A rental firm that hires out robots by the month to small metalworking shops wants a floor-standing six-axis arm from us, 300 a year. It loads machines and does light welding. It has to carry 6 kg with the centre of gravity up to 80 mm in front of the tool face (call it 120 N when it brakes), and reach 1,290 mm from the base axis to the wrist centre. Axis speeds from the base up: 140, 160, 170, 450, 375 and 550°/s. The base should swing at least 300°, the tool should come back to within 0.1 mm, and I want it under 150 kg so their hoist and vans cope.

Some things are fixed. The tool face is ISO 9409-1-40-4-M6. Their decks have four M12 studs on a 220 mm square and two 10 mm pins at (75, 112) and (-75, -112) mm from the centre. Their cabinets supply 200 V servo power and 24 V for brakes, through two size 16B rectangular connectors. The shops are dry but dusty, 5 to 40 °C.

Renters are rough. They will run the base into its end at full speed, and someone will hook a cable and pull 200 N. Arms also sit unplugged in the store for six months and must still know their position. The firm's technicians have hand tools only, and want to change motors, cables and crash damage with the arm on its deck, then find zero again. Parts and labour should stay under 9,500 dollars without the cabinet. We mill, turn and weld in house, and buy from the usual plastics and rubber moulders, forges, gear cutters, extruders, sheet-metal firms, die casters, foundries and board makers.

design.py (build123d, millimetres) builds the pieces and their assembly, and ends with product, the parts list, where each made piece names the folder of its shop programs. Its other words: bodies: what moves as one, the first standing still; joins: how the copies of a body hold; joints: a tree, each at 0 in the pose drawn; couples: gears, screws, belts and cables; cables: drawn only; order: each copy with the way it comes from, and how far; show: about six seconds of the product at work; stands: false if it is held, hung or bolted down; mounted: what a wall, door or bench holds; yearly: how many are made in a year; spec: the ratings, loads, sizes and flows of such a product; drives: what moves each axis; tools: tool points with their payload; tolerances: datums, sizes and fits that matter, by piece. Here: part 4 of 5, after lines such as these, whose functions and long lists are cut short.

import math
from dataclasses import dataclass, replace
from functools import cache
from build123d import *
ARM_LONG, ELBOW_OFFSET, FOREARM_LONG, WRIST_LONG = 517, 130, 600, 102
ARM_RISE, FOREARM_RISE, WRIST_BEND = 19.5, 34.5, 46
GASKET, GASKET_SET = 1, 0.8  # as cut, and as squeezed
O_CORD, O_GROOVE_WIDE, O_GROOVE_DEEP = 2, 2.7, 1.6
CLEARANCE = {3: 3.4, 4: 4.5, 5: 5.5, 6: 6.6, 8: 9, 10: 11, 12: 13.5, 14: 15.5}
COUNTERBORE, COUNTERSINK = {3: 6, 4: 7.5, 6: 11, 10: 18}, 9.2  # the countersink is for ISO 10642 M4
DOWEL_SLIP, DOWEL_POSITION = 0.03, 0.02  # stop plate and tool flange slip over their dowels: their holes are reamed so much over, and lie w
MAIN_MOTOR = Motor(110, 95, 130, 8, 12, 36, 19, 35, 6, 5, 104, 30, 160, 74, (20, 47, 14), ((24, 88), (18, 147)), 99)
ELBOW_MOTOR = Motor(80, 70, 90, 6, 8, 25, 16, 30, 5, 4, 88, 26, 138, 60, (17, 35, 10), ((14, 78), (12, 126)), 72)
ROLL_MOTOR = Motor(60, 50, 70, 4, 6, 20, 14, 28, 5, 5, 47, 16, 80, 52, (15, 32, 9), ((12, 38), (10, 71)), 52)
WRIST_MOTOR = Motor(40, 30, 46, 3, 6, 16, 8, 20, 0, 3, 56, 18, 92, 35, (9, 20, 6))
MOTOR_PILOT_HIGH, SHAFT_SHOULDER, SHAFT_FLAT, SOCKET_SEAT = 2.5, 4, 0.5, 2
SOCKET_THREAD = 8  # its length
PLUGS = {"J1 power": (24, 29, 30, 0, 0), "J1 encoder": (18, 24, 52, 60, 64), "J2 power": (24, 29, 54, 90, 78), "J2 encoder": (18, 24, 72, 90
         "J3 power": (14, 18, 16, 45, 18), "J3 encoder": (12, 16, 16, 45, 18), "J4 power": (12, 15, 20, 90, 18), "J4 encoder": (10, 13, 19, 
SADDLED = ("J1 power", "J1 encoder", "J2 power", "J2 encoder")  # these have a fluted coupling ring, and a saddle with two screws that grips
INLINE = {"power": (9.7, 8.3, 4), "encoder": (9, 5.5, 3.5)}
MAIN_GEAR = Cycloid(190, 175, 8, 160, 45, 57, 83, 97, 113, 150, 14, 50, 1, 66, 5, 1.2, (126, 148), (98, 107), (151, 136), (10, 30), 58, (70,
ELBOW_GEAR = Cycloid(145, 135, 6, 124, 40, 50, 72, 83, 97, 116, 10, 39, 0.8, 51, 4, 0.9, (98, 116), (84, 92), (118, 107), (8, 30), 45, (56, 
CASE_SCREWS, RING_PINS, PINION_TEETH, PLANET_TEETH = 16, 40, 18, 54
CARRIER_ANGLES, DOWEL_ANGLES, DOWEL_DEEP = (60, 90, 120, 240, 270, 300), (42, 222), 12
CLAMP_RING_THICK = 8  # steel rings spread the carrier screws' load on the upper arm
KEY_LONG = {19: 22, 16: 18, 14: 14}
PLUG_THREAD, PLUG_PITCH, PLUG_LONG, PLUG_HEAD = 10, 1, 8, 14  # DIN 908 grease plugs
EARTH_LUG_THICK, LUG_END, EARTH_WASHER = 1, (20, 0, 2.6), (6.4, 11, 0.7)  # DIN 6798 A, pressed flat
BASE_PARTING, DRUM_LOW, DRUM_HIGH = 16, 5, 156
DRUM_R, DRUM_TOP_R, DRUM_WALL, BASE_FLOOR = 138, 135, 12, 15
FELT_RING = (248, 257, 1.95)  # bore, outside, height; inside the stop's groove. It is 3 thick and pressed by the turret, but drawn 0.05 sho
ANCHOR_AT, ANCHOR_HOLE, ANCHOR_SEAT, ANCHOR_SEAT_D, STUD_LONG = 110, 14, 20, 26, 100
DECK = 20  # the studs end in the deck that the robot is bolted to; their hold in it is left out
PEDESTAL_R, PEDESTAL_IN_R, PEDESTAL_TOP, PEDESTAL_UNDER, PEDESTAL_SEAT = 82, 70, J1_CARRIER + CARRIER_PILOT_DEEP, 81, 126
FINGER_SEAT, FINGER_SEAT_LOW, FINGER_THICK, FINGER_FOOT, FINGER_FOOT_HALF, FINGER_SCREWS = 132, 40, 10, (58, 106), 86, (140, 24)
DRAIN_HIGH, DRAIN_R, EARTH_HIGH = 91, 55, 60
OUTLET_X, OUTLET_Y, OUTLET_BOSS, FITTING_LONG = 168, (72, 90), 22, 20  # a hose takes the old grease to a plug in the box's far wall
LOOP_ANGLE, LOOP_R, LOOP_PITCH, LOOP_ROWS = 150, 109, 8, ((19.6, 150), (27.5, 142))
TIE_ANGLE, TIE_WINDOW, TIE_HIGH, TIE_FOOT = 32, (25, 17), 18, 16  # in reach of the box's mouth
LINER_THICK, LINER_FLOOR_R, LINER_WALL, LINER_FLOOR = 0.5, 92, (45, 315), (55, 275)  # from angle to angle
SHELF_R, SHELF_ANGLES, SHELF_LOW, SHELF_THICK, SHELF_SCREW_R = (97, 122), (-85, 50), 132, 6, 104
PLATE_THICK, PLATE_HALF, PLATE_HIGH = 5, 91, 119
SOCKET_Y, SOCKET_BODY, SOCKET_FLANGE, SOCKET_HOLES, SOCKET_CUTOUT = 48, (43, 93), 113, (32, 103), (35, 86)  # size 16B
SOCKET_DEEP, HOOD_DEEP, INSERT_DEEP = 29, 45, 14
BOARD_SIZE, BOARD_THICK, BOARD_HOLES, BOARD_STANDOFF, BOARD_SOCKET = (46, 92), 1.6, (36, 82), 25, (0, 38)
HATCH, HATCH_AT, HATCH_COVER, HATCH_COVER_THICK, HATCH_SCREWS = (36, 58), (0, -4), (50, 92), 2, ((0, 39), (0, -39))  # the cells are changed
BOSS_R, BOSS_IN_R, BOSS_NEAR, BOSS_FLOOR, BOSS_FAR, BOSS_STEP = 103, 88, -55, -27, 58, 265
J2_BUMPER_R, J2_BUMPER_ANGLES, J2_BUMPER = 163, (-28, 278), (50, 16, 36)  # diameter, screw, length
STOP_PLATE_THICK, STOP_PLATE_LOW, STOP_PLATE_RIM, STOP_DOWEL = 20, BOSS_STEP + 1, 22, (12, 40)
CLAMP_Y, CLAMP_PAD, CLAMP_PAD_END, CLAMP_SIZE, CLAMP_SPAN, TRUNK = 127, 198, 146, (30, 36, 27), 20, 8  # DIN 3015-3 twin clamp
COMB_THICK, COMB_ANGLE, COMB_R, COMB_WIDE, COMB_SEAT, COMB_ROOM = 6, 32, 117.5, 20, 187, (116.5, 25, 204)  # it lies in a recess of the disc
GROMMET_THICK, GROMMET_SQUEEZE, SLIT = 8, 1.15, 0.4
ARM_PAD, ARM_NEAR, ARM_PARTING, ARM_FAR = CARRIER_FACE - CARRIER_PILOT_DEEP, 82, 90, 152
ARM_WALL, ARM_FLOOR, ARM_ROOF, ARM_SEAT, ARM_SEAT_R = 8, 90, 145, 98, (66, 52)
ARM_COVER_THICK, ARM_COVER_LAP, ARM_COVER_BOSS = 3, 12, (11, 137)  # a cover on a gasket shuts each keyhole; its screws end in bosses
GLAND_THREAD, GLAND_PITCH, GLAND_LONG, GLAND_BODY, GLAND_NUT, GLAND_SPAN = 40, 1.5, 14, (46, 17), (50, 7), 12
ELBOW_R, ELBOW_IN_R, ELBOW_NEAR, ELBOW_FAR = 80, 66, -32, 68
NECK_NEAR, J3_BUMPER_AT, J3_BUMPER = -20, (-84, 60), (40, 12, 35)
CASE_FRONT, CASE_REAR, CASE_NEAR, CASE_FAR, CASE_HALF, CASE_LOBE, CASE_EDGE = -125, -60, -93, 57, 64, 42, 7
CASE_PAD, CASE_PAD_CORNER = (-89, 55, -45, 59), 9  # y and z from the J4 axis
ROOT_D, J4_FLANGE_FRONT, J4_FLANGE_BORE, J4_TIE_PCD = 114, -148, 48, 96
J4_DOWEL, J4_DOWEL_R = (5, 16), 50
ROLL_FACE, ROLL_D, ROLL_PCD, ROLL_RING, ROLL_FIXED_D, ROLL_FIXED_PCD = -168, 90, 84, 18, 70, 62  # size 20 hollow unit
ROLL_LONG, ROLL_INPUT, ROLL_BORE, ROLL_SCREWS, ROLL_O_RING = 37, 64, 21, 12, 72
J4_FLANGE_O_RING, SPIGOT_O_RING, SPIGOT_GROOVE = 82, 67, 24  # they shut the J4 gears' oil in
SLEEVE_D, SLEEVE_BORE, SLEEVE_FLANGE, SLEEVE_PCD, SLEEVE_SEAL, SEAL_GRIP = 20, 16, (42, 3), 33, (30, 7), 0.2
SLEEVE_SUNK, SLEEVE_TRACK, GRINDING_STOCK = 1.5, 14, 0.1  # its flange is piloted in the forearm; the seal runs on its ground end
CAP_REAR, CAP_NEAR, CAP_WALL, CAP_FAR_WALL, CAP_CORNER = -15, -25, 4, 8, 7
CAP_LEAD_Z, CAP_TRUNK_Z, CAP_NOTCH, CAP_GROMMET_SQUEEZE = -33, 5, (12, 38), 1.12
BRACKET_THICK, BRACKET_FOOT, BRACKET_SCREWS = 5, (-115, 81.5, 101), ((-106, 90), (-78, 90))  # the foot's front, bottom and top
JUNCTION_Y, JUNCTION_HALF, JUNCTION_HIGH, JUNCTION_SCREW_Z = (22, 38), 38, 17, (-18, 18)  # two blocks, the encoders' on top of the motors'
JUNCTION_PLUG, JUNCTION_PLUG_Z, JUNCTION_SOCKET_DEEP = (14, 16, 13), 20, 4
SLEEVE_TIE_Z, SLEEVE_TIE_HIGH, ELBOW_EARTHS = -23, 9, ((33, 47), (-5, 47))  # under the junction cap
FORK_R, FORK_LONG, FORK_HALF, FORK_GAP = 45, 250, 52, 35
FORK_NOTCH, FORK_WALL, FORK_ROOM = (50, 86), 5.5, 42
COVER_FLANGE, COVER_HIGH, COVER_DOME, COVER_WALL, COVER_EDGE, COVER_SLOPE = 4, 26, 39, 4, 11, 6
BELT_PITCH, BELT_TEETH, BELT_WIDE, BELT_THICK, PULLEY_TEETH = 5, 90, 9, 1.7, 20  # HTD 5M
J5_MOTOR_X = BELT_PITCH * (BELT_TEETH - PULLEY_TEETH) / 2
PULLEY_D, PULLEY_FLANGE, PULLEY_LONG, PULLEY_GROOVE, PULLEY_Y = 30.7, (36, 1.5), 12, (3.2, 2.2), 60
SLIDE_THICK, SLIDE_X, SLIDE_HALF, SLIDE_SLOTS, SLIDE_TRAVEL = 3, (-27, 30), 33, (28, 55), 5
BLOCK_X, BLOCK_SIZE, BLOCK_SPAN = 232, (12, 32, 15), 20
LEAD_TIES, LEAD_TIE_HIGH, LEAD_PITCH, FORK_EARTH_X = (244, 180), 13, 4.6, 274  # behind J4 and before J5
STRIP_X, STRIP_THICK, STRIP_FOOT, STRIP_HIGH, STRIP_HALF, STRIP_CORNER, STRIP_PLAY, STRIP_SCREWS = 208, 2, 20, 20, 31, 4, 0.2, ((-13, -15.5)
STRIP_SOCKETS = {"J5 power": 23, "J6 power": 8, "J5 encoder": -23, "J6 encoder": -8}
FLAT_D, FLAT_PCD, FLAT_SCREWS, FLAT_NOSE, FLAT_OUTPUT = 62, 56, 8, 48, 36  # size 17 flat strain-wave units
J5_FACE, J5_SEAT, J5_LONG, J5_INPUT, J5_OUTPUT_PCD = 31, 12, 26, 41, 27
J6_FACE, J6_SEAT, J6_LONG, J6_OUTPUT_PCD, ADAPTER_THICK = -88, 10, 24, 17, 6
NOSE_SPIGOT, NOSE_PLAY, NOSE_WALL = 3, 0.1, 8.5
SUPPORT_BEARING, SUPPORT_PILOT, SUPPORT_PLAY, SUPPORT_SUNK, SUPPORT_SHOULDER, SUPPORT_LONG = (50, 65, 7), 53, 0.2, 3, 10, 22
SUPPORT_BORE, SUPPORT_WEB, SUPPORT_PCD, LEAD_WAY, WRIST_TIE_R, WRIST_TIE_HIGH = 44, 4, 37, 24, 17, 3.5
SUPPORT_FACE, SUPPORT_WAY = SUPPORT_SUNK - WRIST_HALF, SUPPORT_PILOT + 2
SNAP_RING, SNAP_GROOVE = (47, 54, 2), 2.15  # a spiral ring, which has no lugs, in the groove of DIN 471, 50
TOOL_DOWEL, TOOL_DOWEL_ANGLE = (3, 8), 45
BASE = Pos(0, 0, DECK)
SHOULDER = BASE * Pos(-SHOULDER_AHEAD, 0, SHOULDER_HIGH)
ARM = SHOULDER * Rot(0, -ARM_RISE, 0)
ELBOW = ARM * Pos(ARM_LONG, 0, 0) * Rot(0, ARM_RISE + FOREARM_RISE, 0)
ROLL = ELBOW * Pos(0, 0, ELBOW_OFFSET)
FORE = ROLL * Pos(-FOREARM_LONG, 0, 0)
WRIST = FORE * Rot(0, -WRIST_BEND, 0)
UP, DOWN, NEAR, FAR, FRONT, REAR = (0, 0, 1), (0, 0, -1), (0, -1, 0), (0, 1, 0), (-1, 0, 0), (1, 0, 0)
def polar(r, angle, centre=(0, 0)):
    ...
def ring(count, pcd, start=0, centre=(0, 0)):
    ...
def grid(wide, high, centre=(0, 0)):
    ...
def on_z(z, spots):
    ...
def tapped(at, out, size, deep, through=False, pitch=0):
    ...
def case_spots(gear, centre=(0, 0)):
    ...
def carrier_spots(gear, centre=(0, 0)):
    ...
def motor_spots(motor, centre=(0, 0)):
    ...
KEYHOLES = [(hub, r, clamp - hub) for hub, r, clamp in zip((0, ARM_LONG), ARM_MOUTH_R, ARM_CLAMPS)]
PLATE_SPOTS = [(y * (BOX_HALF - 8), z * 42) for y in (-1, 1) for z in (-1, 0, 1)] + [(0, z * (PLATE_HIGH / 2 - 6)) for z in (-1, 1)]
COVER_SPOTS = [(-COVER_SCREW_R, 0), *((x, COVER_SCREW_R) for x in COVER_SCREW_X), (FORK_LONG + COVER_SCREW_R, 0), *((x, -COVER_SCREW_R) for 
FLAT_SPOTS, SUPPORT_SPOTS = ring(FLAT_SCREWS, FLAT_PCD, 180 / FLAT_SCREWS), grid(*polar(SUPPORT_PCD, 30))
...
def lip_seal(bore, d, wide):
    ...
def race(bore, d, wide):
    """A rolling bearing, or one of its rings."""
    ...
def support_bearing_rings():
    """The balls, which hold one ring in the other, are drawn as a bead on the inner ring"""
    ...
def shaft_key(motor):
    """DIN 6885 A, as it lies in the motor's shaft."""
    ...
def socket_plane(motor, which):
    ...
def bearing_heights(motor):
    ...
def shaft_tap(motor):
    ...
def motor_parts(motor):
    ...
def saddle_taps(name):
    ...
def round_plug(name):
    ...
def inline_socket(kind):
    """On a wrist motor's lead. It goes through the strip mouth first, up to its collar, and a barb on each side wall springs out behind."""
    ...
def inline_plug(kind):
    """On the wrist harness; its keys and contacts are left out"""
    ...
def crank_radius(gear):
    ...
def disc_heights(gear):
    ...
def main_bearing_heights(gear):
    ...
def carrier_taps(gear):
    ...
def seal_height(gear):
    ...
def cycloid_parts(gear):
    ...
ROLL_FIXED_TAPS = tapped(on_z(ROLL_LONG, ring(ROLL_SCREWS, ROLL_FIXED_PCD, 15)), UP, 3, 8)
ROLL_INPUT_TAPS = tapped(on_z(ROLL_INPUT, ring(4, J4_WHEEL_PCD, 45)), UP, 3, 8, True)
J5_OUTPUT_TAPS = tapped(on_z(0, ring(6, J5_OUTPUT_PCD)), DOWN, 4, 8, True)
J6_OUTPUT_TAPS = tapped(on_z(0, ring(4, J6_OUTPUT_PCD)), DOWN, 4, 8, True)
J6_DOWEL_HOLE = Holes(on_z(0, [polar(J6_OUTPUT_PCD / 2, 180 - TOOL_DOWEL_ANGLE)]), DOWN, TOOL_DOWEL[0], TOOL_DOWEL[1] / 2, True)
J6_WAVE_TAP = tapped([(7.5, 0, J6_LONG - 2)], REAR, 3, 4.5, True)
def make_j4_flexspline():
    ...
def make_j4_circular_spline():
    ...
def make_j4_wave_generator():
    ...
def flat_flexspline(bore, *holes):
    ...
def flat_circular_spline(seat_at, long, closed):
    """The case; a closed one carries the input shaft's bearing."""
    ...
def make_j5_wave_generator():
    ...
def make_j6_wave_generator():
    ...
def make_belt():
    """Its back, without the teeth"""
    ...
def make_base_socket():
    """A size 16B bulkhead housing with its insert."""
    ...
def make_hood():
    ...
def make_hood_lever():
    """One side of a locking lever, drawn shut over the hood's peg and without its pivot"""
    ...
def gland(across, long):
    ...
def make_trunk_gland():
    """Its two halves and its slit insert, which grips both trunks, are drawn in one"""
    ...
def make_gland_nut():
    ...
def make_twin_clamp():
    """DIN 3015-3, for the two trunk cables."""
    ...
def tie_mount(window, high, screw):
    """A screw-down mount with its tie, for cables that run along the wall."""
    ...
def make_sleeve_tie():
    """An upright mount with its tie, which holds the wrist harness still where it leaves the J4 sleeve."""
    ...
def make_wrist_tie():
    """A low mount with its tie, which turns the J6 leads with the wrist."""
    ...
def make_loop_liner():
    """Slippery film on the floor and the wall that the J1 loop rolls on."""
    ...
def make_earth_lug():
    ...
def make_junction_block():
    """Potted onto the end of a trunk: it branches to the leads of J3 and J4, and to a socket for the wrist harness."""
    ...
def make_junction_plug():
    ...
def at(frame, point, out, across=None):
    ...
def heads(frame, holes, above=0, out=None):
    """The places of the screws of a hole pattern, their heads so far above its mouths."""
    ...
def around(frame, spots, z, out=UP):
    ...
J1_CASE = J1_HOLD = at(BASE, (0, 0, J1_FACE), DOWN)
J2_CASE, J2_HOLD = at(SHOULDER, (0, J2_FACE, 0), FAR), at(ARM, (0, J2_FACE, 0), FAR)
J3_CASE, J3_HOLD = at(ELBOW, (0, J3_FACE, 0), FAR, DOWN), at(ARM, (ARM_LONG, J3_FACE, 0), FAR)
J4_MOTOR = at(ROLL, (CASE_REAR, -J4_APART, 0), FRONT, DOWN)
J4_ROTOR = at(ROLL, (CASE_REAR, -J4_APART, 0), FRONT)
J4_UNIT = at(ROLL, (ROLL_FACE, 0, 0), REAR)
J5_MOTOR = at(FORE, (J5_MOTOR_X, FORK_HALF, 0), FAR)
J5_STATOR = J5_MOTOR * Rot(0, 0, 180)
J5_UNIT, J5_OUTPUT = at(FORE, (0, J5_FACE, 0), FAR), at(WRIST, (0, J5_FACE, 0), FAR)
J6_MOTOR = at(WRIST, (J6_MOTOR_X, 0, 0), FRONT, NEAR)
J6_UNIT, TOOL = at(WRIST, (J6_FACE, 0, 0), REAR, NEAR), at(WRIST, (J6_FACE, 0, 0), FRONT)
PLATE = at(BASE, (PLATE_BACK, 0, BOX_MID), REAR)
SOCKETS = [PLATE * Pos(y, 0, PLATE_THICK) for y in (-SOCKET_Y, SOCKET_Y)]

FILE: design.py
BOARD = PLATE * Pos(0, 0, PLATE_THICK - BOARD_STANDOFF - BOARD_THICK)
HATCH_LID = PLATE * Pos(0, 0, PLATE_THICK + GASKET_SET)
CAP = at(ROLL, (CASE_REAR + GASKET_SET, 0, 0), REAR)
COVERS = [at(FORE, (0, way[1] * (FORK_HALF + GASKET_SET), 0), way) for way in (NEAR, FAR)]
SUPPORT = at(WRIST, (0, SUPPORT_FACE, 0), NEAR)
WRIST_TIE = SUPPORT * Pos(0, -WRIST_TIE_R, SUPPORT_WEB)
STRIP = at(FORE, (STRIP_X, -FORK_HALF, 0), NEAR)
INLINE_PLACES = {name: at(STRIP, (0, y, LEAD_TIE_HIGH), REAR) for name, y in STRIP_SOCKETS.items()}
ARM_COVERS = [at(ARM, (hub, ARM_FAR + GASKET_SET, 0), FAR) for hub, *_ in KEYHOLES]
BRACKET = at(ELBOW, (0, ELBOW_FAR, 0), FAR, UP)
PULLEYS = [at(FORE, (0, PULLEY_Y, 0), FAR), at(FORE, (J5_MOTOR_X, PULLEY_Y + PULLEY_LONG + 1, 0), NEAR, FRONT)]
CLAMPS = [BASE * Pos(0, CLAMP_Y, CLAMP_PAD), *heads(ARM, ARM_CLAMP_TAPS), at(BRACKET, BRACKET_CLAMP_TAP.at[0], REAR, UP)]
TIE = BASE * Rot(0, 0, TIE_ANGLE) * Pos(LOOP_R, 0, BASE_FLOOR) * Rot(0, 0, 180)
EARTHS = [at(BASE, BASE_EARTH_TAP.at[0], REAR, NEAR), at(ARM, ARM_EARTH_TAP.at[0], FAR), *(at(ELBOW, spot, REAR, toward) for spot, toward in zip(ELBOW_EARTH_TAPS.at, (NEAR, DOWN))),
          at(FORE, FORK_EARTH_TAP.at[0], NEAR, FRONT)]
MAIN_CASES, MAIN_HOLDS = (J1_CASE, J2_CASE), (J1_HOLD, J2_HOLD)
FORE_TIES = [at(FORE, (LEAD_TIES[0], FORK_ROOM, 0), NEAR, UP), at(FORE, (LEAD_TIES[1], -FORK_HALF, 0), NEAR, DOWN)]
TIE_LOOPS = (LEAD_TIES[0] + TIE_FOOT - 3, LEAD_TIES[1] - TIE_FOOT + 3)
DRAINS = [*heads(BASE, BASE_DRAIN_TAP), at(BASE, (OUTLET_X, OUTLET_Y[0], DRAIN_HIGH), NEAR)]
PAD = at(ROLL, (CASE_REAR, 0, 0), REAR)
JUNCTIONS = [PAD * Pos(0, 0, JUNCTION_HIGH / 2), PAD * Pos(0, 0, 1.5 * JUNCTION_HIGH) * Rot(180, 0, 0)]
JUNCTION_PLUGS = [place * Pos(JUNCTION_Y[0], JUNCTION_PLUG_Z, 0) for place in JUNCTIONS]
SLEEVE_TIE = PAD * Pos(0, SLEEVE_TIE_Z, 0)
# On the flanks of the J2, J3 and J4 motors, by their screws; and on the forearm, beside the J5 motor's slide
PROP_LABELS = [at(J2_CASE, (-MAIN_MOTOR.frame / 2, 0, -30), FRONT), at(J3_CASE, (0, ELBOW_MOTOR.frame / 2, -24), FAR),
               at(J4_MOTOR, (-ROLL_MOTOR.frame / 2, 0, -20), FRONT), at(FORE, (230, FORK_HALF, 25), FAR)]
PLUG_PLACES = {f"{joint} {kind}": frame * socket_plane(motor, k).location * Rot(0, 0, turn)
               for joint, frame, motor, turns in (("J1", J1_CASE, MAIN_MOTOR, (90, 90)), ("J2", J2_CASE, MAIN_MOTOR, (0, 0)), ("J3", J3_CASE, ELBOW_MOTOR, (180, 180)), ("J4", J4_MOTOR, ROLL_MOTOR, (-50, -90)))
               for k, (kind, turn) in enumerate(zip(("power", "encoder"), turns))}


def crank_angle(case, hold):
    """A crank turns once for each pin that the case moves on against the carrier."""
    across = Plane(hold.inverse() * case).x_dir
    return RING_PINS * math.degrees(math.atan2(across.Y, across.X))


def input_place(case, hold):
    return hold * Rot(0, 0, -crank_angle(case, hold) * PLANET_TEETH / PINION_TEETH)


def crank_places(gear, case, hold):
    return [hold * Pos(x, y) * Rot(0, 0, crank_angle(case, hold)) for x, y in ring(2, 2 * crank_radius(gear))]


def disc_places(gear, case, hold):
    return [hold * Pos(*polar(gear.throw, crank_angle(case, hold) + turn), z) * Rot(0, 0, turn) for z, turn in zip(disc_heights(gear), (0, 180))]


def diamond_place(gear, hold):
    """The pin's x points away from the joint's axis."""
    return hold * Rot(0, 0, DOWEL_ANGLES[0]) * Pos(gear.dowel_r, 0, gear.face - DOWEL_DEEP)


def raised(frames, heights):
    return [frame * Pos(0, 0, z) for frame in frames for z in heights]


if __name__ == "__main__":
    main_stator, main_brake, main_encoder, main_rotor, main_motor_bearing = motor_parts(MAIN_MOTOR)
    elbow_stator, elbow_brake, elbow_encoder, elbow_rotor, elbow_motor_bearing = motor_parts(ELBOW_MOTOR)
    roll_stator, roll_brake, roll_encoder, roll_rotor, roll_motor_bearing = motor_parts(ROLL_MOTOR)
    wrist_stator, wrist_brake, wrist_encoder, wrist_rotor, wrist_motor_bearing = motor_parts(WRIST_MOTOR)
    main_case, main_carrier, main_crank, main_disc, main_bearing, main_seal = cycloid_parts(MAIN_GEAR)
    elbow_case, elbow_carrier, elbow_crank, elbow_disc, elbow_bearing, elbow_seal = cycloid_parts(ELBOW_GEAR)
    support_inner, support_outer = support_bearing_rings()
    motor_flange, main_pinion, cover, cover_gasket, pulley = make_motor_flange(), make_main_pinion(), make_forearm_cover(), make_cover_gasket(), make_pulley()
    nut, grease_plug, socket, hood, lever, clamp = make_anchor_nut(), make_grease_plug(), make_base_socket(), make_hood(), make_hood_lever(), make_twin_clamp()
    stud, lug, hood_gland, eye, fitting = make_anchor_stud(), make_earth_lug(), gland(27, 30), make_lifting_eye(), make_drain_fitting()
    hoist_ring, prop_label = make_hoist_ring(), make_prop_label()
    junction_block, junction_plug, trunk_gland, gland_nut, trunk_grommet = make_junction_block(), make_junction_plug(), make_trunk_gland(), make_gland_nut(), make_trunk_grommet()
    mains, wrist_motors, anchors = list(zip(MAIN_CASES, MAIN_HOLDS)), (J5_STATOR, J6_MOTOR), grid(2 * ANCHOR_AT, 2 * ANCHOR_AT)
    main_inputs, elbow_input = [input_place(*frames) for frames in mains], input_place(J3_CASE, J3_HOLD)
    j2_seat, j3_seat = (at(ARM, (x, ARM_SEAT, 0), FAR) for x in (0, ARM_LONG))
    main_seats = heads(BASE, BASE_CARRIER_HOLES) + around(j2_seat, carrier_spots(MAIN_GEAR), CLAMP_RING_THICK)
    lead_tie, upright = tie_mount((2 * LEAD_PITCH, 2 * LEAD_PITCH), LEAD_TIE_HIGH, 4), (polar(1, 90 - ARM_RISE)[0], 0, polar(1, 90 - ARM_RISE)[1])
    j4_flange, j4_wheel, nose = at(ROLL, (J4_FLANGE_FRONT, 0, 0), REAR), J4_UNIT * Pos(0, 0, ROLL_INPUT), J6_MOTOR * Pos(0, 0, -NOSE_SPIGOT)
    tensioner = at(FORE, (BLOCK_X, FORK_HALF, 0), FAR)
    stop_plate, j3_bumper = at(SHOULDER, (0, BOSS_FAR + STOP_PLATE_THICK, 0), NEAR), heads(ELBOW, J3_BUMPER_TAP)[0]
    sleeve, shelf = J4_UNIT * Pos(0, 0, -SLEEVE_SUNK), BASE * Pos(0, 0, SHELF_LOW)

    assembly = Compound(children=[
        BASE * make_base(),  # Base
        *[place * stud for place in around(BASE, anchors, STUD_LONG - DECK)],  # Anchor stud
        *[place * bush(13, 24, 2.5) for place in around(BASE, anchors, ANCHOR_SEAT)],  # Anchor washer
        *[place * nut for place in around(BASE, anchors, ANCHOR_SEAT + 2.5)],  # Anchor nut
        at(BASE, (0, FINGER_SEAT + FINGER_THICK, 0), NEAR) * make_j1_stop(),  # J1 stop
        *[place * cap_screw(10, 25) for place in heads(BASE, BASE_FINGER_TAPS, FINGER_THICK)],  # J1 stop screw
        BASE * make_loop_liner(),  # Loop liner
        *[place * bush(CLEARANCE[4], 10, SHELF_LOW - PEDESTAL_TOP) for place in heads(BASE, BASE_SHELF_TAPS)],  # Shelf spacer
        shelf * make_loop_shelf(),  # Loop shelf
        *[place * countersunk_screw(4, 35) for place in heads(shelf, SHELF_HOLES, 1.12 * 4 - COUNTERSINK / 2)],  # Shelf screw
        BASE * Pos(0, 0, DRUM_HIGH) * bush(*FELT_RING),  # Felt ring
        *[place * fitting for place in DRAINS],  # Drain fitting
        TIE * tie_mount(TIE_WINDOW, TIE_HIGH, 6),  # Harness tie
        TIE * Pos(0, 0, 3) * cap_screw(6, 12),  # Tie screw
        *[place * lug for place in EARTHS],  # Earth lug
        *[place * bush(*EARTH_WASHER) for place in raised(EARTHS, [EARTH_LUG_THICK])],  # Earth washer
        *[place * cap_screw(6, 10) for place in raised(EARTHS, [EARTH_LUG_THICK + EARTH_WASHER[2]])],  # Earth screw
        PLATE * Pos(0, 0, -(GASKET + GASKET_SET) / 2) * make_plate_gasket(),  # Plate gasket
        PLATE * make_connector_plate(),  # Connector plate
        *[place * cap_screw(4, 12) for place in around(PLATE, PLATE_SPOTS, PLATE_THICK)],  # Plate screw
        *[place * socket for place in SOCKETS],  # Base socket
        *[place * cap_screw(4, 10) for place in heads(PLATE, SOCKET_TAPS, 5)],  # Socket screw
        *[place * hood for place in raised(SOCKETS, [SOCKET_DEEP])],  # Hood
        *[place * Rot(0, 0, turn) * Pos(SOCKET_BODY[0] / 2, y, SOCKET_DEEP) * lever for place in SOCKETS for turn in (0, 180) for y in (-24, 24)],  # Hood lever
        *[place * Pos(0, 12, SOCKET_DEEP + HOOD_DEEP) * hood_gland for place in SOCKETS],  # Hood gland
        *[place * bush(3, 4.2, BOARD_STANDOFF) for place in around(PLATE, grid(*BOARD_HOLES), PLATE_THICK, DOWN)],  # Board standoff
        BOARD * make_battery_board(),  # Battery board
        *[place * cap_screw(3, 6) for place in around(BOARD, grid(*BOARD_HOLES), 0, DOWN)],  # Board screw
        HATCH_LID * Pos(0, 0, -(GASKET + GASKET_SET) / 2) * make_battery_gasket(),  # Battery gasket
        HATCH_LID * make_battery_cover(),  # Battery cover
        *[place * cap_screw(4, 8) for place in around(HATCH_LID, HATCH_SCREWS, HATCH_COVER_THICK)],  # Battery cover screw

        BASE * make_turret(),  # Turret
        BASE * Pos(0, 0, COMB_SEAT) * make_harness_comb(),  # Harness comb
        *[place * cap_screw(5, 14) for place in heads(BASE, COMB_TAPS, COMB_THICK)],  # Comb screw
        BASE * Pos(0, 0, COMB_SEAT - GROMMET_THICK) * make_harness_grommet(),  # Harness grommet
        heads(BASE, EYE_TAP)[0] * Rot(0, 0, 30) * eye,  # Lifting eye
        *[at(ARM, spot, FAR, upright) * hoist_ring for spot in ARM_EYE_TAPS.at],  # Hoist ring
        *[place * prop_label for place in PROP_LABELS],  # Prop label
        stop_plate * make_stop_plate(),  # Stop plate
        *[place * dowel(*STOP_DOWEL) for place in heads(BASE, STOP_DOWEL_HOLES, STOP_PLATE_THICK - 1 - STOP_DOWEL[1])],  # Stop plate dowel
        *[place * cap_screw(10, 30) for place in heads(stop_plate, STOP_PLATE_HOLES, -STOP_PLATE_HOLES.sink[1])],  # Stop plate screw
        *[place * bush(J2_BUMPER[1] + 0.2, J2_BUMPER[0], J2_BUMPER[2]) for place in heads(stop_plate, STOP_PLATE_TAPS)],  # J2 bumper
        *[place * cap_screw(J2_BUMPER[1], 55) for place in heads(stop_plate, STOP_PLATE_TAPS, J2_BUMPER[2])],  # J2 bumper screw
        *[place * clamp for place in CLAMPS],  # Twin clamp
        *[place * cap_screw(6, 35) for place in raised(CLAMPS[:1], [CLAMP_SIZE[2]])],  # Turret clamp screw
        *[place * cap_screw(6, 40) for place in raised(CLAMPS[1:3], [CLAMP_SIZE[2]])],  # Arm clamp screw

        *[place * motor_flange for place in MAIN_CASES],  # Motor flange
        *[place * main_case for place in MAIN_CASES],  # Main reducer case
        *[place * main_bearing for place in raised(MAIN_CASES, main_bearing_heights(MAIN_GEAR))],  # Main reducer bearing
        *[place * main_seal for place in raised(MAIN_CASES, [seal_height(MAIN_GEAR)])],  # Main reducer seal
        *[place * main_carrier for place in MAIN_HOLDS],  # Main reducer carrier
        *[place * main_crank for frames in mains for place in crank_places(MAIN_GEAR, *frames)],  # Main reducer crank
        *[place * main_disc for frames in mains for place in disc_places(MAIN_GEAR, *frames)],  # Main reducer disc
        *[place * o_seat(MAIN_GEAR.back, 1) * o_ring(MAIN_GEAR.o_rings[0]) for place in MAIN_CASES],  # Main case O-ring
        *[place * o_seat(MAIN_GEAR.face, -1) * o_ring(MAIN_GEAR.o_rings[1]) for place in MAIN_HOLDS],  # Main carrier O-ring
        *[place * cap_screw(8, 60) for frame in MAIN_CASES for place in around(frame, case_spots(MAIN_GEAR), MAIN_GEAR.front)],  # Main case screw
        *[diamond_place(MAIN_GEAR, hold) * diamond_pin(*MAIN_GEAR.dowel) for hold in MAIN_HOLDS],  # Main carrier dowel
        *[place * cap_screw(MAIN_GEAR.carrier_screw, 50) for place in main_seats],  # Main carrier screw
        *[place * main_stator for place in MAIN_CASES],  # Main motor stator
        *[place * main_brake for place in MAIN_CASES],  # Main motor brake
        *[place * main_encoder for place in MAIN_CASES],  # Main motor encoder
        *[place * main_motor_bearing for place in raised(MAIN_CASES, bearing_heights(MAIN_MOTOR))],  # Main motor bearing
        *[place * main_rotor for place in main_inputs],  # Main motor rotor
        *[place * o_seat(0, -1) * o_ring(MAIN_MOTOR.o_ring) for place in MAIN_CASES],  # Main motor O-ring
        *[place * cap_screw(8, 25) for frame in MAIN_CASES for place in heads(frame, FLANGE_MOTOR_TAPS, MAIN_MOTOR.flange)],  # Main motor screw
        *[place * shaft_key(MAIN_MOTOR) for place in main_inputs],  # Main key

        *[place * main_pinion for place in main_inputs],  # Main pinion
        *[place * cap_screw(5, 80) for place in raised(main_inputs, MAIN_GEAR.gear[1:])],  # Main draw bolt
        *[place * grease_plug for place in heads(BASE, BASE_OUTLET_TAP) + heads(J1_CASE, FLANGE_PLUG_TAP) + heads(J2_CASE, FLANGE_PLUG_TAP) + heads(ARM, ARM_PLUG_TAPS) + heads(ELBOW, J3_PLUG_TAP) + heads(ELBOW, J4_PLUG_TAPS)],  # Grease plug

        ARM * make_upper_arm(),  # Upper arm
        j2_seat * make_j2_clamp_ring(),  # J2 clamp ring
        j3_seat * make_j3_clamp_ring(),  # J3 clamp ring
        ARM_COVERS[0] * Pos(0, 0, -(GASKET + GASKET_SET) / 2) * make_j2_gasket(),  # J2 gasket
        ARM_COVERS[1] * Pos(0, 0, -(GASKET + GASKET_SET) / 2) * make_j3_gasket(),  # J3 gasket
        ARM_COVERS[0] * make_j2_cover(),  # J2 cover
        ARM_COVERS[1] * make_j3_cover(),  # J3 cover
        *[place * cap_screw(4, 12) for place in heads(ARM, ARM_COVER_TAPS, GASKET_SET + ARM_COVER_THICK)],  # Arm cover screw
        *[place * trunk_gland for place in raised(ARM_COVERS, [ARM_COVER_THICK])],  # Trunk gland
        *[place * gland_nut for place in raised(ARM_COVERS, [-GLAND_NUT[1]])],  # Gland nut

        ELBOW * make_elbow_housing(),  # Elbow housing
        j3_bumper * bush(J3_BUMPER[1] + 0.2, J3_BUMPER[0], J3_BUMPER[2]),  # J3 bumper
        j3_bumper * Pos(0, 0, J3_BUMPER[2]) * cap_screw(J3_BUMPER[1], 55),  # J3 bumper screw
        J3_CASE * elbow_case,  # J3 reducer case
        *[place * elbow_bearing for place in raised([J3_CASE], main_bearing_heights(ELBOW_GEAR))],  # J3 reducer bearing
        J3_CASE * Pos(0, 0, seal_height(ELBOW_GEAR)) * elbow_seal,  # J3 reducer seal
        J3_HOLD * elbow_carrier,  # J3 reducer carrier
        *[place * elbow_crank for place in crank_places(ELBOW_GEAR, J3_CASE, J3_HOLD)],  # J3 reducer crank
        *[place * elbow_disc for place in disc_places(ELBOW_GEAR, J3_CASE, J3_HOLD)],  # J3 reducer disc
        J3_CASE * o_seat(ELBOW_GEAR.back, 1) * o_ring(ELBOW_GEAR.o_rings[0]),  # J3 case O-ring
        J3_HOLD * o_seat(ELBOW_GEAR.face, -1) * o_ring(ELBOW_GEAR.o_rings[1]),  # J3 carrier O-ring
        *[place * cap_screw(6, 35) for place in around(J3_CASE, case_spots(ELBOW_GEAR), ELBOW_GEAR.front)],  # J3 case screw
        diamond_place(ELBOW_GEAR, J3_HOLD) * diamond_pin(*ELBOW_GEAR.dowel),  # J3 carrier dowel
        *[place * cap_screw(ELBOW_GEAR.carrier_screw, 45) for place in around(j3_seat, carrier_spots(ELBOW_GEAR), CLAMP_RING_THICK)],  # J3 carrier screw
        J3_CASE * elbow_stator,  # J3 motor stator
        J3_CASE * elbow_brake,  # J3 motor brake
        J3_CASE * elbow_encoder,  # J3 motor encoder
        *[place * elbow_motor_bearing for place in raised([J3_CASE], bearing_heights(ELBOW_MOTOR))],  # J3 motor bearing
        elbow_input * elbow_rotor,  # J3 motor rotor
        J3_CASE * o_seat(0, -1) * o_ring(ELBOW_MOTOR.o_ring),  # J3 motor O-ring
        *[place * cap_screw(6, 18) for place in heads(ELBOW, J3_MOTOR_TAPS, ELBOW_MOTOR.flange)],  # J3 motor screw
        elbow_input * shaft_key(ELBOW_MOTOR),  # J3 key
        elbow_input * make_elbow_pinion(),  # Elbow pinion
        elbow_input * Pos(0, 0, ELBOW_GEAR.gear[1]) * cap_screw(4, 70),  # J3 draw bolt

        J4_MOTOR * roll_stator,  # J4 motor stator
        J4_MOTOR * roll_brake,  # J4 motor brake
        J4_MOTOR * roll_encoder,  # J4 motor encoder
        *[place * roll_motor_bearing for place in raised([J4_MOTOR], bearing_heights(ROLL_MOTOR))],  # J4 motor bearing
        J4_ROTOR * roll_rotor,  # J4 motor rotor
        J4_MOTOR * o_seat(0, -1) * o_ring(ROLL_MOTOR.o_ring),  # J4 motor O-ring
        *[place * cap_screw(4, 14) for place in heads(ELBOW, J4_MOTOR_TAPS, ROLL_MOTOR.flange)],  # J4 motor screw
        J4_ROTOR * shaft_key(ROLL_MOTOR),  # J4 key
        J4_ROTOR * make_j4_pinion(),  # J4 pinion
        J4_ROTOR * Pos(0, 0, J4_PINION_END) * cap_screw(5, 14),  # J4 pinion screw
        j4_wheel * make_j4_wheel(),  # J4 wheel
        *[place * cap_screw(3, 30) for place in heads(j4_wheel, J4_WHEEL_HOLES, -J4_WHEEL_HOLES.sink[1])],  # J4 wheel screw
        j4_flange * make_j4_flange(),  # J4 flange
        j4_flange * o_seat(J4_FLANGE_LONG, -1) * o_ring(J4_FLANGE_O_RING),  # J4 flange O-ring
        heads(j4_flange, J4_FLANGE_DOWEL_HOLE, -J4_DOWEL[1] / 2)[0] * dowel(*J4_DOWEL),  # J4 flange dowel
        J4_UNIT * Pos(0, 0, SPIGOT_GROOVE + O_GROOVE_WIDE / 2) * o_ring(SPIGOT_O_RING),  # J4 spigot O-ring
        *[place * cap_screw(3, 16) for place in heads(j4_flange, J4_FLANGE_HOLES)],  # J4 flange screw
        *[place * cap_screw(6, 70) for place in heads(ELBOW, J4_TIE_SINKS, -J4_TIE_SINKS.depth)],  # J4 tie screw
        J4_UNIT * make_j4_circular_spline(),  # J4 circular spline
        J4_UNIT * Pos(0, 0, 9) * race(64, 78, 8),  # J4 crossed roller
        J4_UNIT * make_j4_flexspline(),  # J4 flexspline
        J4_UNIT * make_j4_wave_generator(),  # J4 wave generator
        J4_UNIT * o_seat(0, 1) * o_ring(ROLL_O_RING),  # J4 output O-ring
        *[place * cap_screw(3, 25) for place in around(J4_UNIT, ring(ROLL_SCREWS, ROLL_PCD, 15), ROLL_RING)],  # J4 output screw
        sleeve * make_cable_sleeve(),  # Cable sleeve
        *[place * cap_screw(3, 10) for place in heads(sleeve, SLEEVE_HOLES)],  # Sleeve screw
        at(ROLL, (CASE_REAR - SLEEVE_SEAL[1], 0, 0), REAR) * lip_seal(SLEEVE_D, SLEEVE_SEAL[0] + SEAL_GRIP, SLEEVE_SEAL[1]),  # Sleeve seal
        SLEEVE_TIE * make_sleeve_tie(),  # Sleeve tie
        SLEEVE_TIE * Pos(0, 0, 3) * cap_screw(4, 10),  # Sleeve tie screw
        *[place * junction_block for place in JUNCTIONS],  # Junction block
        *[place * junction_plug for place in JUNCTION_PLUGS],  # Junction plug
        *[place * cap_screw(4, 40) for place in heads(ELBOW, JUNCTION_TAPS, 2 * JUNCTION_HIGH)],  # Junction screw
        CAP * Pos(0, 0, -(GASKET + GASKET_SET) / 2) * make_cap_gasket(),  # Cap gasket
        CAP * make_junction_cap(),  # Junction cap
        *[place * cap_screw(4, 25) for place in heads(CAP, CAP_HOLES, -CAP_HOLES.sink[1])],  # Cap screw
        *[at(CAP, (CASE_PAD[1] - CAP_FAR_WALL / 2, CAP_TRUNK_Z, 0), out, UP) * trunk_grommet for out in (FAR, NEAR)],  # Trunk grommet
        at(CAP, (CAP_NEAR, CAP_LEAD_Z, 0), REAR, UP) * make_cap_grommet(),  # Cap grommet
        BRACKET * make_clamp_bracket(),  # Clamp bracket
        *[place * cap_screw(6, 16) for place in heads(ELBOW, ELBOW_BRACKET_TAPS, BRACKET_THICK)],  # Bracket screw
        CLAMPS[3] * Pos(0, 0, CLAMP_SIZE[2]) * cap_screw(6, 35),  # Elbow clamp screw

        FORE * make_forearm(),  # Forearm
        *[place * Pos(0, 0, -(GASKET + GASKET_SET) / 2) * cover_gasket for place in COVERS],  # Cover gasket
        *[place * cover for place in COVERS],  # Forearm cover
        *[place * cap_screw(3, 10) for frame in COVERS for place in around(frame, COVER_SPOTS, COVER_FLANGE - 0.5)],  # Cover screw
        *[place * wrist_stator for place in wrist_motors],  # Wrist motor stator
        *[place * wrist_brake for place in wrist_motors],  # Wrist motor brake
        *[place * wrist_encoder for place in wrist_motors],  # Wrist motor encoder
        *[place * wrist_motor_bearing for place in raised(wrist_motors, bearing_heights(WRIST_MOTOR))],  # Wrist motor bearing
        *[place * wrist_rotor for place in wrist_motors],  # Wrist motor rotor
        *[place * cap_screw(3, 8) for place in around(J5_MOTOR, motor_spots(WRIST_MOTOR), SLIDE_THICK) + heads(J6_MOTOR, ADAPTER_MOTOR_HOLES, -ADAPTER_MOTOR_HOLES.sink[1])],  # Wrist motor screw
        J5_MOTOR * make_motor_slide(),  # Motor slide
        *[place * cap_screw(4, 12) for place in around(J5_MOTOR, grid(*SLIDE_SLOTS), SLIDE_THICK)],  # Slide screw
        tensioner * make_tension_block(),  # Tension block
        *[place * cap_screw(4, 20) for place in heads(tensioner, BLOCK_HOLES, -BLOCK_HOLES.sink[1])],  # Block screw
        heads(tensioner, BLOCK_BOLT_HOLE)[0] * cap_screw(3, 30),  # Tension bolt
        *[place * lead_tie for place in FORE_TIES],  # Lead tie
        *[place * cap_screw(4, 12) for place in raised(FORE_TIES, [3])],  # Lead tie screw
        STRIP * make_socket_strip(),  # Socket strip
        *[place * cap_screw(4, 10) for place in around(STRIP, STRIP_SCREWS, STRIP_THICK)],  # Strip screw
        *[place * pulley for place in PULLEYS],  # Pulley
        *[heads(place, PULLEY_TAP, WRIST_MOTOR.shaft / 2 - SHAFT_FLAT + 8 - PULLEY_D / 2)[0] * headless(4, 8, 2) for place in PULLEYS],  # Pulley set screw
        PULLEYS[0] * Pos(0, 0, PULLEY_FLANGE[1] + 0.5) * make_belt(),  # Belt
        J5_UNIT * flat_circular_spline(J5_SEAT, J5_LONG, True),  # J5 circular spline
        J5_UNIT * Pos(0, 0, J5_SEAT - 6) * race(FLAT_OUTPUT, 44, 4),  # J5 crossed roller
        J5_OUTPUT * flat_flexspline(0, J5_OUTPUT_TAPS),  # J5 flexspline
        J5_UNIT * make_j5_wave_generator(),  # J5 wave generator
        *[place * cap_screw(3, 20) for place in around(J5_UNIT, FLAT_SPOTS, J5_LONG)],  # J5 case screw
        *[place * cap_screw(4, 12) for place in heads(WRIST, WRIST_J5_SINKS, -WRIST_J5_SINKS.depth)],  # J5 output screw
        SUPPORT * make_support_ring(),  # Support ring
        *[place * cap_screw(3, 10) for place in around(SUPPORT, SUPPORT_SPOTS, SUPPORT_WEB)],  # Support screw
        SUPPORT * Pos(0, 0, SUPPORT_SHOULDER) * support_inner,  # Support bearing inner
        SUPPORT * Pos(0, 0, SUPPORT_SHOULDER) * support_outer,  # Support bearing outer
        SUPPORT * Pos(0, 0, SUPPORT_GROOVE[0] + 0.05) * bush(*SNAP_RING),  # Snap ring
        WRIST_TIE * make_wrist_tie(),  # Wrist tie
        WRIST_TIE * Pos(0, 0, 3) * cap_screw(3, 6),  # Wrist tie screw

        WRIST * make_wrist_body(),  # Wrist body
        J6_MOTOR * make_j6_adapter(),  # J6 adapter
        J6_UNIT * flat_circular_spline(J6_SEAT, J6_LONG, False),  # J6 circular spline
        J6_UNIT * Pos(0, 0, J6_SEAT - 6) * race(FLAT_OUTPUT, 44, 6),  # J6 crossed roller
        J6_UNIT * flat_flexspline(TOOL_SPIGOT, J6_OUTPUT_TAPS, J6_DOWEL_HOLE),  # J6 flexspline
        J6_UNIT * make_j6_wave_generator(),  # J6 wave generator
        heads(J6_UNIT, J6_WAVE_TAP)[0] * headless(3, 4, 1.5),  # J6 set screw
        nose * make_nose_cap(),  # Nose cap
        *[place * cap_screw(3, 30) for place in heads(nose, NOSE_HOLES, -NOSE_HOLES.sink[1])],  # Nose screw
        TOOL * make_tool_flange(),  # Tool flange
        heads(TOOL, TOOL_DOWEL_HOLE, -TOOL_DOWEL[1] / 2)[0] * dowel(*TOOL_DOWEL),  # Flange dowel
        *[place * cap_screw(4, 10) for place in heads(TOOL, TOOL_HOLES, -TOOL_HOLES.sink[1])],  # Flange screw

        PLUG_PLACES["J1 power"] * round_plug("J1 power"),  # J1 power plug
        PLUG_PLACES["J1 encoder"] * round_plug("J1 encoder"),  # J1 encoder plug
        PLUG_PLACES["J2 power"] * round_plug("J2 power"),  # J2 power plug
        PLUG_PLACES["J2 encoder"] * round_plug("J2 encoder"),  # J2 encoder plug
        PLUG_PLACES["J3 power"] * round_plug("J3 power"),  # J3 power plug
        PLUG_PLACES["J3 encoder"] * round_plug("J3 encoder"),  # J3 encoder plug
        PLUG_PLACES["J4 power"] * round_plug("J4 power"),  # J4 power plug
        PLUG_PLACES["J4 encoder"] * round_plug("J4 encoder"),  # J4 encoder plug
        *[place * cap_screw(3, 10) for name in SADDLED for place in heads(PLUG_PLACES[name], saddle_taps(name))],  # Saddle screw
        *[INLINE_PLACES[name] * inline_socket("power") for name in ("J5 power", "J6 power")],  # Wrist power socket
        *[INLINE_PLACES[name] * inline_plug("power") for name in ("J5 power", "J6 power")],  # Wrist power plug
        *[INLINE_PLACES[name] * inline_socket("encoder") for name in ("J5 encoder", "J6 encoder")],  # Wrist encoder socket
        *[INLINE_PLACES[name] * inline_plug("encoder") for name in ("J5 encoder", "J6 encoder")],  # Wrist encoder plug
    ])


# ---------------------------------------------------------------- The product
def copies(name, last, first=1):
    return [f"{name}-{k}" for k in range(first, last + 1)]


def one(*names):
    return [f"{name}-1" for name in names]


def point(frame, spot=(0, 0, 0)):
    return [round(v, 3) for v in (frame * Pos(*spot)).position]


def way(frame, direction=UP):
    return [round(v, 6) for v in ((frame * Pos(*direction)).position - frame.position).normalized()]


def made(name, material, finish):
    return {name: {"folder": name.lower().replace(" ", "_"), "material": material, "finish": finish}}


def threads(*patterns):
    return [{"male": False, "d": h.thread, "pitch": h.pitch, "from": list(p), "to": list(Vector(p) - Vector(h.out) * h.thread_deep)} for h in patterns for p in h.at]


def close_holes(holes):
    """Reamed holes that are held to their place."""
    return {"features": [{"at": list(Vector(p) - Vector(holes.out) * holes.depth / 2), "d": holes.d, "size": "H7", "position": DOWEL_POSITION} for p in holes.at]}


def male(d, pitch, start, end):
    return [{"male": True, "d": d, "pitch": pitch, "from": list(start), "to": list(end)}]


def bought(name, finish, material, grams, thread=None):
    return {"bought": name, "finish": finish, "material": material, "grams": grams, **({"threads": thread} if thread else {})}


def motor_pieces(prefix, motor, name, grams):
    sockets = [male(d, 1, socket_plane(motor, k).origin, socket_plane(motor, k).offset(SOCKET_THREAD).origin) for k, (d, _) in enumerate(motor.sockets)]
    face = threads(tapped(on_z(0, motor_spots(motor)), UP, motor.screw, motor.flange))
    return {f"{prefix} stator": bought(name, BLACK, "steel", round(0.54 * grams), sockets[0] if sockets else face),
            f"{prefix} brake": bought(name, BLACK, "steel", round(0.17 * grams)),
            f"{prefix} encoder": bought(name, "#1c1c1e plastic", "PBT-GF30", round(0.04 * grams), sockets[1] if sockets else None),
            f"{prefix} bearing": bought(name, "steel", "steel", round(0.015 * grams)),
            f"{prefix} rotor": bought(name, "steel", "steel", round(0.22 * grams), threads(shaft_tap(motor)) if motor.key else None)}


def plug_piece(name):
    thread, d, _, angle, _ = PLUGS[name]
    taps = [tapped([(0, 0, 0)], DOWN, thread, SOCKET_THREAD, pitch=1), *([saddle_taps(name)] if name in SADDLED else [])]
    rating = f"5 poles and leading earth, {POWER_RATINGS[thread]}" if name.endswith("power") else "6 poles and screen, 30 V 1 A"
    return bought(f"keyed round {name[3:]} plug M{thread}, {f'{angle} degree' if angle else 'straight'}, {rating}", "#22231f paint", "zinc", round(d ** 2 / 6), threads(*taps))


def cycloid_pieces(prefix, gear, name, grams):
    shares = {"case": 0.31, "carrier": 0.35, "crank": 0.035, "disc": 0.08, "bearing": 0.053}
    pieces = {f"{prefix} {part}": bought(name, "steel", "steel", round(share * grams), threads(carrier_taps(gear)) if part == "carrier" else None) for part, share in shares.items()}
    return pieces | {f"{prefix} seal": bought(name, "black rubber", "rubber NBR", round(0.004 * grams))}


def wave_pieces(joint, name, grams, fixed=None, output=None, wave=None):
    parts = zip(("circular spline", "crossed roller", "flexspline", "wave generator"), grams, (fixed, None, output, wave))
    return {f"{joint} {part}": bought(name, "steel", "steel", weight, threads(taps) if taps else None) for part, weight, taps in parts}


WHITE, BLACK, IRON, CAST_ALLOY, ALLOY, NITRILE = "#f3f1ef paint", "#161617 paint", "ductile iron", "aluminium A356", "aluminium 6061-T6", "rubber NBR"
# All are class 12.9, and all but the earth screws go in with thread locker, as do the set screws. M3 screws in aluminium are tightened to 1.3 Nm.
# The carrier screws are drawn to 72 kN (M14) and 38 kN (M10). Even greased, the faces then hold 2,160 and 890 Nm, more than the reducers' emergency-stop torque; the diamond pins only clock the carriers.
SCREWS = {"Lead tie screw": "M4x12", "Sleeve tie screw": "M4x10", "Tie screw": "M6x12", "Earth screw": "M6x10", "Plate screw": "M4x12", "Socket screw": "M4x10", "Board screw": "M3x6", "Battery cover screw": "M4x8", "Comb screw": "M5x14",
          "Stop plate screw": "M10x30", "J2 bumper screw": "M16x55", "Turret clamp screw": "M6x35", "Arm clamp screw": "M6x40", "Main case screw": "M8x60", "Main carrier screw": "M14x50", "Main motor screw": "M8x25", "Main draw bolt": "M5x80",
          "J3 bumper screw": "M12x55", "J3 case screw": "M6x35", "J3 carrier screw": "M10x45", "J3 motor screw": "M6x18", "J3 draw bolt": "M4x70", "J4 motor screw": "M4x14",
          "J4 pinion screw": "M5x14", "J4 wheel screw": "M3x30", "J4 flange screw": "M3x16", "J4 tie screw": "M6x70", "J4 output screw": "M3x25", "Sleeve screw": "M3x10", "Junction screw": "M4x40",
          "Cap screw": "M4x25", "Cover screw": "M3x10", "Wrist motor screw": "M3x8", "Slide screw": "M4x12", "Block screw": "M4x20", "Tension bolt": "M3x30", "J5 case screw": "M3x20",
          "J5 output screw": "M4x12", "Support screw": "M3x10", "Nose screw": "M3x30", "Flange screw": "M4x10", "J1 stop screw": "M10x25", "Arm cover screw": "M4x12", "Bracket screw": "M6x16", "Elbow clamp screw": "M6x35",
          "Strip screw": "M4x10", "Wrist tie screw": "M3x6"}
DOWELS = {"Stop plate dowel": STOP_DOWEL, "J4 flange dowel": J4_DOWEL, "Flange dowel": TOOL_DOWEL}
DIAMOND_PINS = {"Main carrier dowel": MAIN_GEAR.dowel, "J3 carrier dowel": ELBOW_GEAR.dowel}
O_RINGS = {"Main case": MAIN_GEAR.o_rings[0], "Main carrier": MAIN_GEAR.o_rings[1], "Main motor": MAIN_MOTOR.o_ring, "J3 case": ELBOW_GEAR.o_rings[0], "J3 carrier": ELBOW_GEAR.o_rings[1],
           "J3 motor": ELBOW_MOTOR.o_ring, "J4 motor": ROLL_MOTOR.o_ring, "J4 output": ROLL_O_RING, "J4 flange": J4_FLANGE_O_RING, "J4 spigot": SPIGOT_O_RING}
CONNECTOR = "heavy-duty connector set size 16B, four clip-in modules of 12 poles and earth, 250 V 10 A, coded, with gasket, hood, levers and gland"
JUNCTION, BEARING = "potted junction block in a screened case, with keyed latching plug, 12 poles and screen, 250 V 5 A", "deep-groove ball bearing 6810-2RS C3, 50 x 65 x 7"
POWER_RATINGS = {24: "500 V 23 A", 14: "630 V 10 A", 12: "630 V 8 A"}
INLINE_KINDS = {"power": "keyed latching in-line connector, 3 mm pitch, 5 poles and leading earth, 600 V 5 A", "encoder": "keyed latching in-line connector, 2 mm pitch, 8 poles, 250 V 3 A"}
HARDENING, TEMPERED, PLATE_STEEL, SHEET_ALLOY, ACETAL = "case-hardening steel 16MnCr5", "alloy steel 42CrMo4", "structural steel S355", "aluminium 5052-H32", "acetal (POM)"

# The foundry delivers the A356 links solution-treated and aged to T6; the 42CrMo4 bar comes hardened and tempered to 300 HB
PIECES = {
    **made("Base", IRON, WHITE), **made("Turret", IRON, WHITE), **made("Upper arm", CAST_ALLOY, WHITE), **made("Elbow housing", CAST_ALLOY, WHITE), **made("Forearm", CAST_ALLOY, WHITE),
    **made("Forearm cover", CAST_ALLOY, WHITE), **made("Wrist body", ALLOY, WHITE), **made("Junction cap", ALLOY, WHITE), **made("Nose cap", ALLOY, WHITE), **made("J4 flange", ALLOY, WHITE),
    **made("Motor flange", ALLOY, "aluminium"), **made("J6 adapter", ALLOY, "aluminium"), **made("Pulley", ALLOY, "aluminium"), **made("Tension block", ALLOY, "aluminium"),
    **made("Main pinion", HARDENING, "steel"), **made("Elbow pinion", HARDENING, "steel"), **made("J4 wheel", TEMPERED, "steel"), **made("J4 pinion", TEMPERED, "steel"), **made("Cable sleeve", HARDENING, "steel"),
    **made("Tool flange", "steel C45", "blackened steel"), **made("Support ring", "steel C45", "blackened steel"),
    **made("Harness comb", ACETAL, "white plastic"), **made("Loop shelf", ACETAL, "white plastic"),
    **made("Connector plate", "mild steel S235", BLACK), **made("Battery cover", "steel DC01", BLACK), **made("Motor slide", "steel DC01", "zinc steel"),
    **made("Stop plate", PLATE_STEEL, WHITE), **made("J2 clamp ring", PLATE_STEEL, "blackened steel"), **made("J3 clamp ring", PLATE_STEEL, "blackened steel"),
    **made("J1 stop", PLATE_STEEL, "zinc steel"), **made("Clamp bracket", "mild steel S235", "zinc steel"), **made("Socket strip", "steel DC01", "zinc steel"),
    **made("J2 cover", SHEET_ALLOY, WHITE), **made("J3 cover", SHEET_ALLOY, WHITE), **made("J2 gasket", NITRILE, "black rubber"), **made("J3 gasket", NITRILE, "black rubber"),
    **made("Plate gasket", NITRILE, "black rubber"), **made("Battery gasket", NITRILE, "black rubber"), **made("Cover gasket", NITRILE, "black rubber"), **made("Cap gasket", NITRILE, "black rubber"),
    **made("Harness grommet", NITRILE, "black rubber"), **made("Cap grommet", NITRILE, "black rubber"), **made("Trunk grommet", NITRILE, "black rubber"),
    **made("Battery board", "FR4", "green plastic"),
    **motor_pieces("Main motor", MAIN_MOTOR, "AC servo motor 200 V 1.5 kW 4.8 Nm 3000 rpm (4500 at most), 110 frame, 24 V brake, absolute encoder, thermal protector, shaft seal", 7400),
    **motor_pieces("J3 motor", ELBOW_MOTOR, "AC servo motor 200 V 750 W 2.4 Nm 3000 rpm (5000 at most), 80 frame, 24 V brake, absolute encoder, thermal protector, shaft seal", 3100),
    **motor_pieces("J4 motor", ROLL_MOTOR, "AC servo motor 200 V 200 W 0.64 Nm 3000 rpm (6000 at most), 60 frame, 24 V brake, absolute encoder, thermal protector, shaft seal", 1150),
    **motor_pieces("Wrist motor", WRIST_MOTOR, "AC servo motor 200 V 100 W 0.32 Nm 3000 rpm (6000 at most), 40 frame, 24 V brake, absolute encoder, thermal protector, shaft seal, torsion-rated flying leads", 600),
    **cycloid_pieces("Main reducer", MAIN_GEAR, "cycloidal reducer size RV-40E, 121:1, 412 Nm", 9300),
    **cycloid_pieces("J3 reducer", ELBOW_GEAR, "cycloidal reducer size RV-20E, 121:1, 167 Nm", 4700),
    # The controller's ramps keep the tilting moment on the J4 unit under 160 Nm; it may carry 187
    **wave_pieces("J4", "hollow strain wave reducer size 20, 50:1, 33 Nm", (330, 95, 430, 270), ROLL_FIXED_TAPS, None, ROLL_INPUT_TAPS),
    **wave_pieces("J5", "flat strain wave reducer size 17 with input shaft, 80:1, 15 Nm", (220, 15, 90, 80), None, J5_OUTPUT_TAPS),
    **wave_pieces("J6", "flat strain wave reducer size 17, 50:1, 11 Nm", (170, 22, 85, 70), None, J6_OUTPUT_TAPS, J6_WAVE_TAP),
    **{name: {"bought": f"ISO4762 {size}", "finish": "blackened steel"} for name, size in SCREWS.items()},
    **{name: bought(f"hardened dowel pin ISO 8734 A {d} m6 x {long}", "steel", "bearing steel 100Cr6", round(0.0061 * d * d * long, 1)) for name, (d, long) in DOWELS.items()},

    **{name: bought(f"hardened diamond locating pin, shank {d} m6 x {DOWEL_DEEP}, head {2 * shaft(d):g} x {long - DOWEL_DEEP}", "steel", "bearing steel 100Cr6", round(0.0046 * d * d * long, 1)) for name, (d, long) in DIAMOND_PINS.items()},
    **{f"{name} O-ring": {"bought": f"ORING {bore}x{O_CORD}", "material": NITRILE} for name, bore in O_RINGS.items()},
    **{f"{name} key": bought(f"parallel key DIN 6885 A {m.key} x {m.key} x {KEY_LONG[m.shaft]}", "steel", "steel C45", round(0.0074 * m.key ** 2 * KEY_LONG[m.shaft], 1)) for name, m in (("Main", MAIN_MOTOR), ("J3", ELBOW_MOTOR), ("J4", ROLL_MOTOR))},
    **{f"{name} plug": plug_piece(name) for name in PLUGS}, "Saddle screw": {"bought": "ISO4762 M3x10", "finish": "zinc steel"},
    **{f"Wrist {kind} {part}": bought(name, "black plastic", "PA6 V0", 1.5) for kind, name in INLINE_KINDS.items() for part in ("socket", "plug")},
    "Anchor stud": {"bought": f"ROD M12x{STUD_LONG}", "finish": "blackened steel"}, "Anchor washer": {"bought": "ISO7089 M12", "finish": "blackened steel"}, "Anchor nut": {"bought": "ISO4032 M12", "finish": "blackened steel"},
    "Pulley set screw": {"bought": "ISO4026 M4x8"}, "J6 set screw": {"bought": "ISO4026 M3x4"}, "Board standoff": {"bought": f"STANDOFF M3x{BOARD_STANDOFF}"}, "Shelf screw": {"bought": "ISO10642 M4x35", "finish": "blackened steel"},
    "Snap ring": {**bought("two-turn spiral retaining ring for a 50 shaft, DIN 471 groove, 47 x 54 x 2", "blackened steel", "spring steel", 9), "flexible": True},
    "Support bearing inner": bought(BEARING, "steel", "steel", 21), "Support bearing outer": bought(BEARING, "steel", "steel", 31),
    "Sleeve seal": bought("shaft seal DIN 3760 A 20 x 30 x 7", "black rubber", NITRILE, 5),
    "Belt": bought(f"toothed belt HTD {BELT_PITCH * BELT_TEETH}-5M-{BELT_WIDE}", "black rubber", "rubber CR", 16),
    "Grease plug": bought("screw plug DIN 908 M10x1 with captive seal", "zinc steel", "steel", 7, male(PLUG_THREAD, PLUG_PITCH, (0, 0, 0), (0, 0, -PLUG_LONG))),
    "Lifting eye": bought("eye bolt DIN 580 M10", "#c9a070 paint", "steel", 110, male(10, 1.5, (0, 0, 0), (0, 0, -17))),
    "Hoist ring": bought("swivel hoist ring M10x20, rated for 150 kg or more at any angle of pull", "#c9a070 paint", "steel", 180, male(10, 1.5, (0, 0, 0), (0, 0, -20))),
    "Prop label": bought("self-adhesive aluminium label 34 x 14, printed PROP OR SLING LINK FIRST", "#e0b020 paint", "aluminium", 0.6),
    "Felt ring": bought(f"self-adhesive ring of polyamide felt, {FELT_RING[0]} x {FELT_RING[1]} x 3", "#8c8b86 plastic", "PA6", 3),
    "Drain fitting": bought("push-in fitting M10x1 for 8 mm hose", "steel", "brass", 14, male(PLUG_THREAD, PLUG_PITCH, (0, 0, 0), (0, 0, -PLUG_LONG))),
    "Loop liner": {**bought(f"self-adhesive polyamide sliding film, {LINER_THICK} thick, cut to length", "white plastic", "PA6", 52), "flexible": True},
    "Shelf spacer": bought(f"spacer sleeve {CLEARANCE[4]} x 10 x {SHELF_LOW - PEDESTAL_TOP}", "aluminium", "aluminium", 3),
    "J2 bumper": bought("steel-sleeved urethane stop bush 50 x 36, sleeve 26", "black plastic", "polyurethane", 150),
    "J3 bumper": bought("steel-sleeved urethane stop bush 40 x 35", "#bfa35e plastic", "polyurethane", 90),
    "Base socket": bought(CONNECTOR, "#4a4846 paint", "aluminium", 190), "Hood": bought(CONNECTOR, "#706e6c paint", "aluminium", 230),
    "Hood lever": bought(CONNECTOR, "#9a6a4c paint", "steel", 4), "Hood gland": bought(CONNECTOR, "#e6e0d6 plastic", "PA6", 20),
    "Twin clamp": bought(f"twin clamp DIN 3015-3 for 2 x {TRUNK}", "black plastic", "PP", 25), "Harness tie": bought("screw-down cable tie mount with tie", "black plastic", "PA6", 5),
    "Lead tie": bought("small screw-down cable tie mount with tie", "black plastic", "PA6", 2), "Sleeve tie": bought("upright screw-down cable tie mount with tie", "black plastic", "PA6", 2),
    "Wrist tie": bought("low screw-down cable tie mount with tie", "black plastic", "PA6", 1),
    "Trunk gland": bought(f"split cable gland M{GLAND_THREAD}x{GLAND_PITCH} with gasket, and strain-relieving insert for 2 x {TRUNK}", "black plastic", "PA6", 35, male(GLAND_THREAD, GLAND_PITCH, (0, 0, 0), (0, 0, -GLAND_LONG))),
    "Gland nut": bought(f"gland lock nut M{GLAND_THREAD}x{GLAND_PITCH}", "black plastic", "PA6", 7, threads(tapped([(0, 0, 0)], DOWN, GLAND_THREAD, GLAND_NUT[1], True, GLAND_PITCH))),
    "Earth lug": bought("ring terminal DIN 46234 6-2.5", "steel", "copper", 2), "Earth washer": bought("serrated lock washer DIN 6798 A 6.4", "zinc steel", "spring steel", 0.4),
    "Junction block": bought(JUNCTION, "#8f9294 plastic", "PA6 V0", 35), "Junction plug": bought(JUNCTION, "black plastic", "PA6 V0", 5),
}


def motor_fixed(prefix, k=1):
    return [f"{prefix} stator-{k}", f"{prefix} brake-{k}", f"{prefix} encoder-{k}", *copies(f"{prefix} bearing", 2 * k, 2 * k - 1)]


def cycloid_fixed(prefix, k=1):
    return [f"{prefix} case-{k}", f"{prefix} seal-{k}", *copies(f"{prefix} bearing", 2 * k, 2 * k - 1)]


def cycloid_all(prefix, k=1):
    return [*cycloid_fixed(prefix, k), f"{prefix} carrier-{k}", *copies(f"{prefix} crank", 2 * k, 2 * k - 1), *copies(f"{prefix} disc", 2 * k, 2 * k - 1)]


def wave_all(joint):
    return one(*(f"{joint} {part}" for part in ("circular spline", "crossed roller", "flexspline", "wave generator")))


def plugs(joint):
    return one(f"{joint} power plug", f"{joint} encoder plug")


def inline(part):
    return [name for kind in INLINE for name in copies(f"Wrist {kind} {part}", 2)]


def earth(k):
    return [f"Earth {part}-{k}" for part in ("lug", "washer", "screw")]


BODIES = {
    "base": ["Base-1"],
    "turret": [*one("Turret", "Harness comb", "Harness grommet", "Lifting eye", "Stop plate", "Twin clamp", "Turret clamp screw", "Prop label"), *copies("J2 bumper", 2), *copies("J2 bumper screw", 2), *copies("Comb screw", 2),
               *copies("Stop plate screw", 4), *copies("Stop plate dowel", 2),
               *copies("Motor flange", 2), *cycloid_fixed("Main reducer", 1), *cycloid_fixed("Main reducer", 2), *copies("Main case O-ring", 2), *copies("Main case screw", 2 * CASE_SCREWS),
               *motor_fixed("Main motor", 1), *motor_fixed("Main motor", 2), *copies("Main motor O-ring", 2), *copies("Main motor screw", 8), *copies("Grease plug", 3, 2), *plugs("J1"), *plugs("J2"), *copies("Saddle screw", 8)],
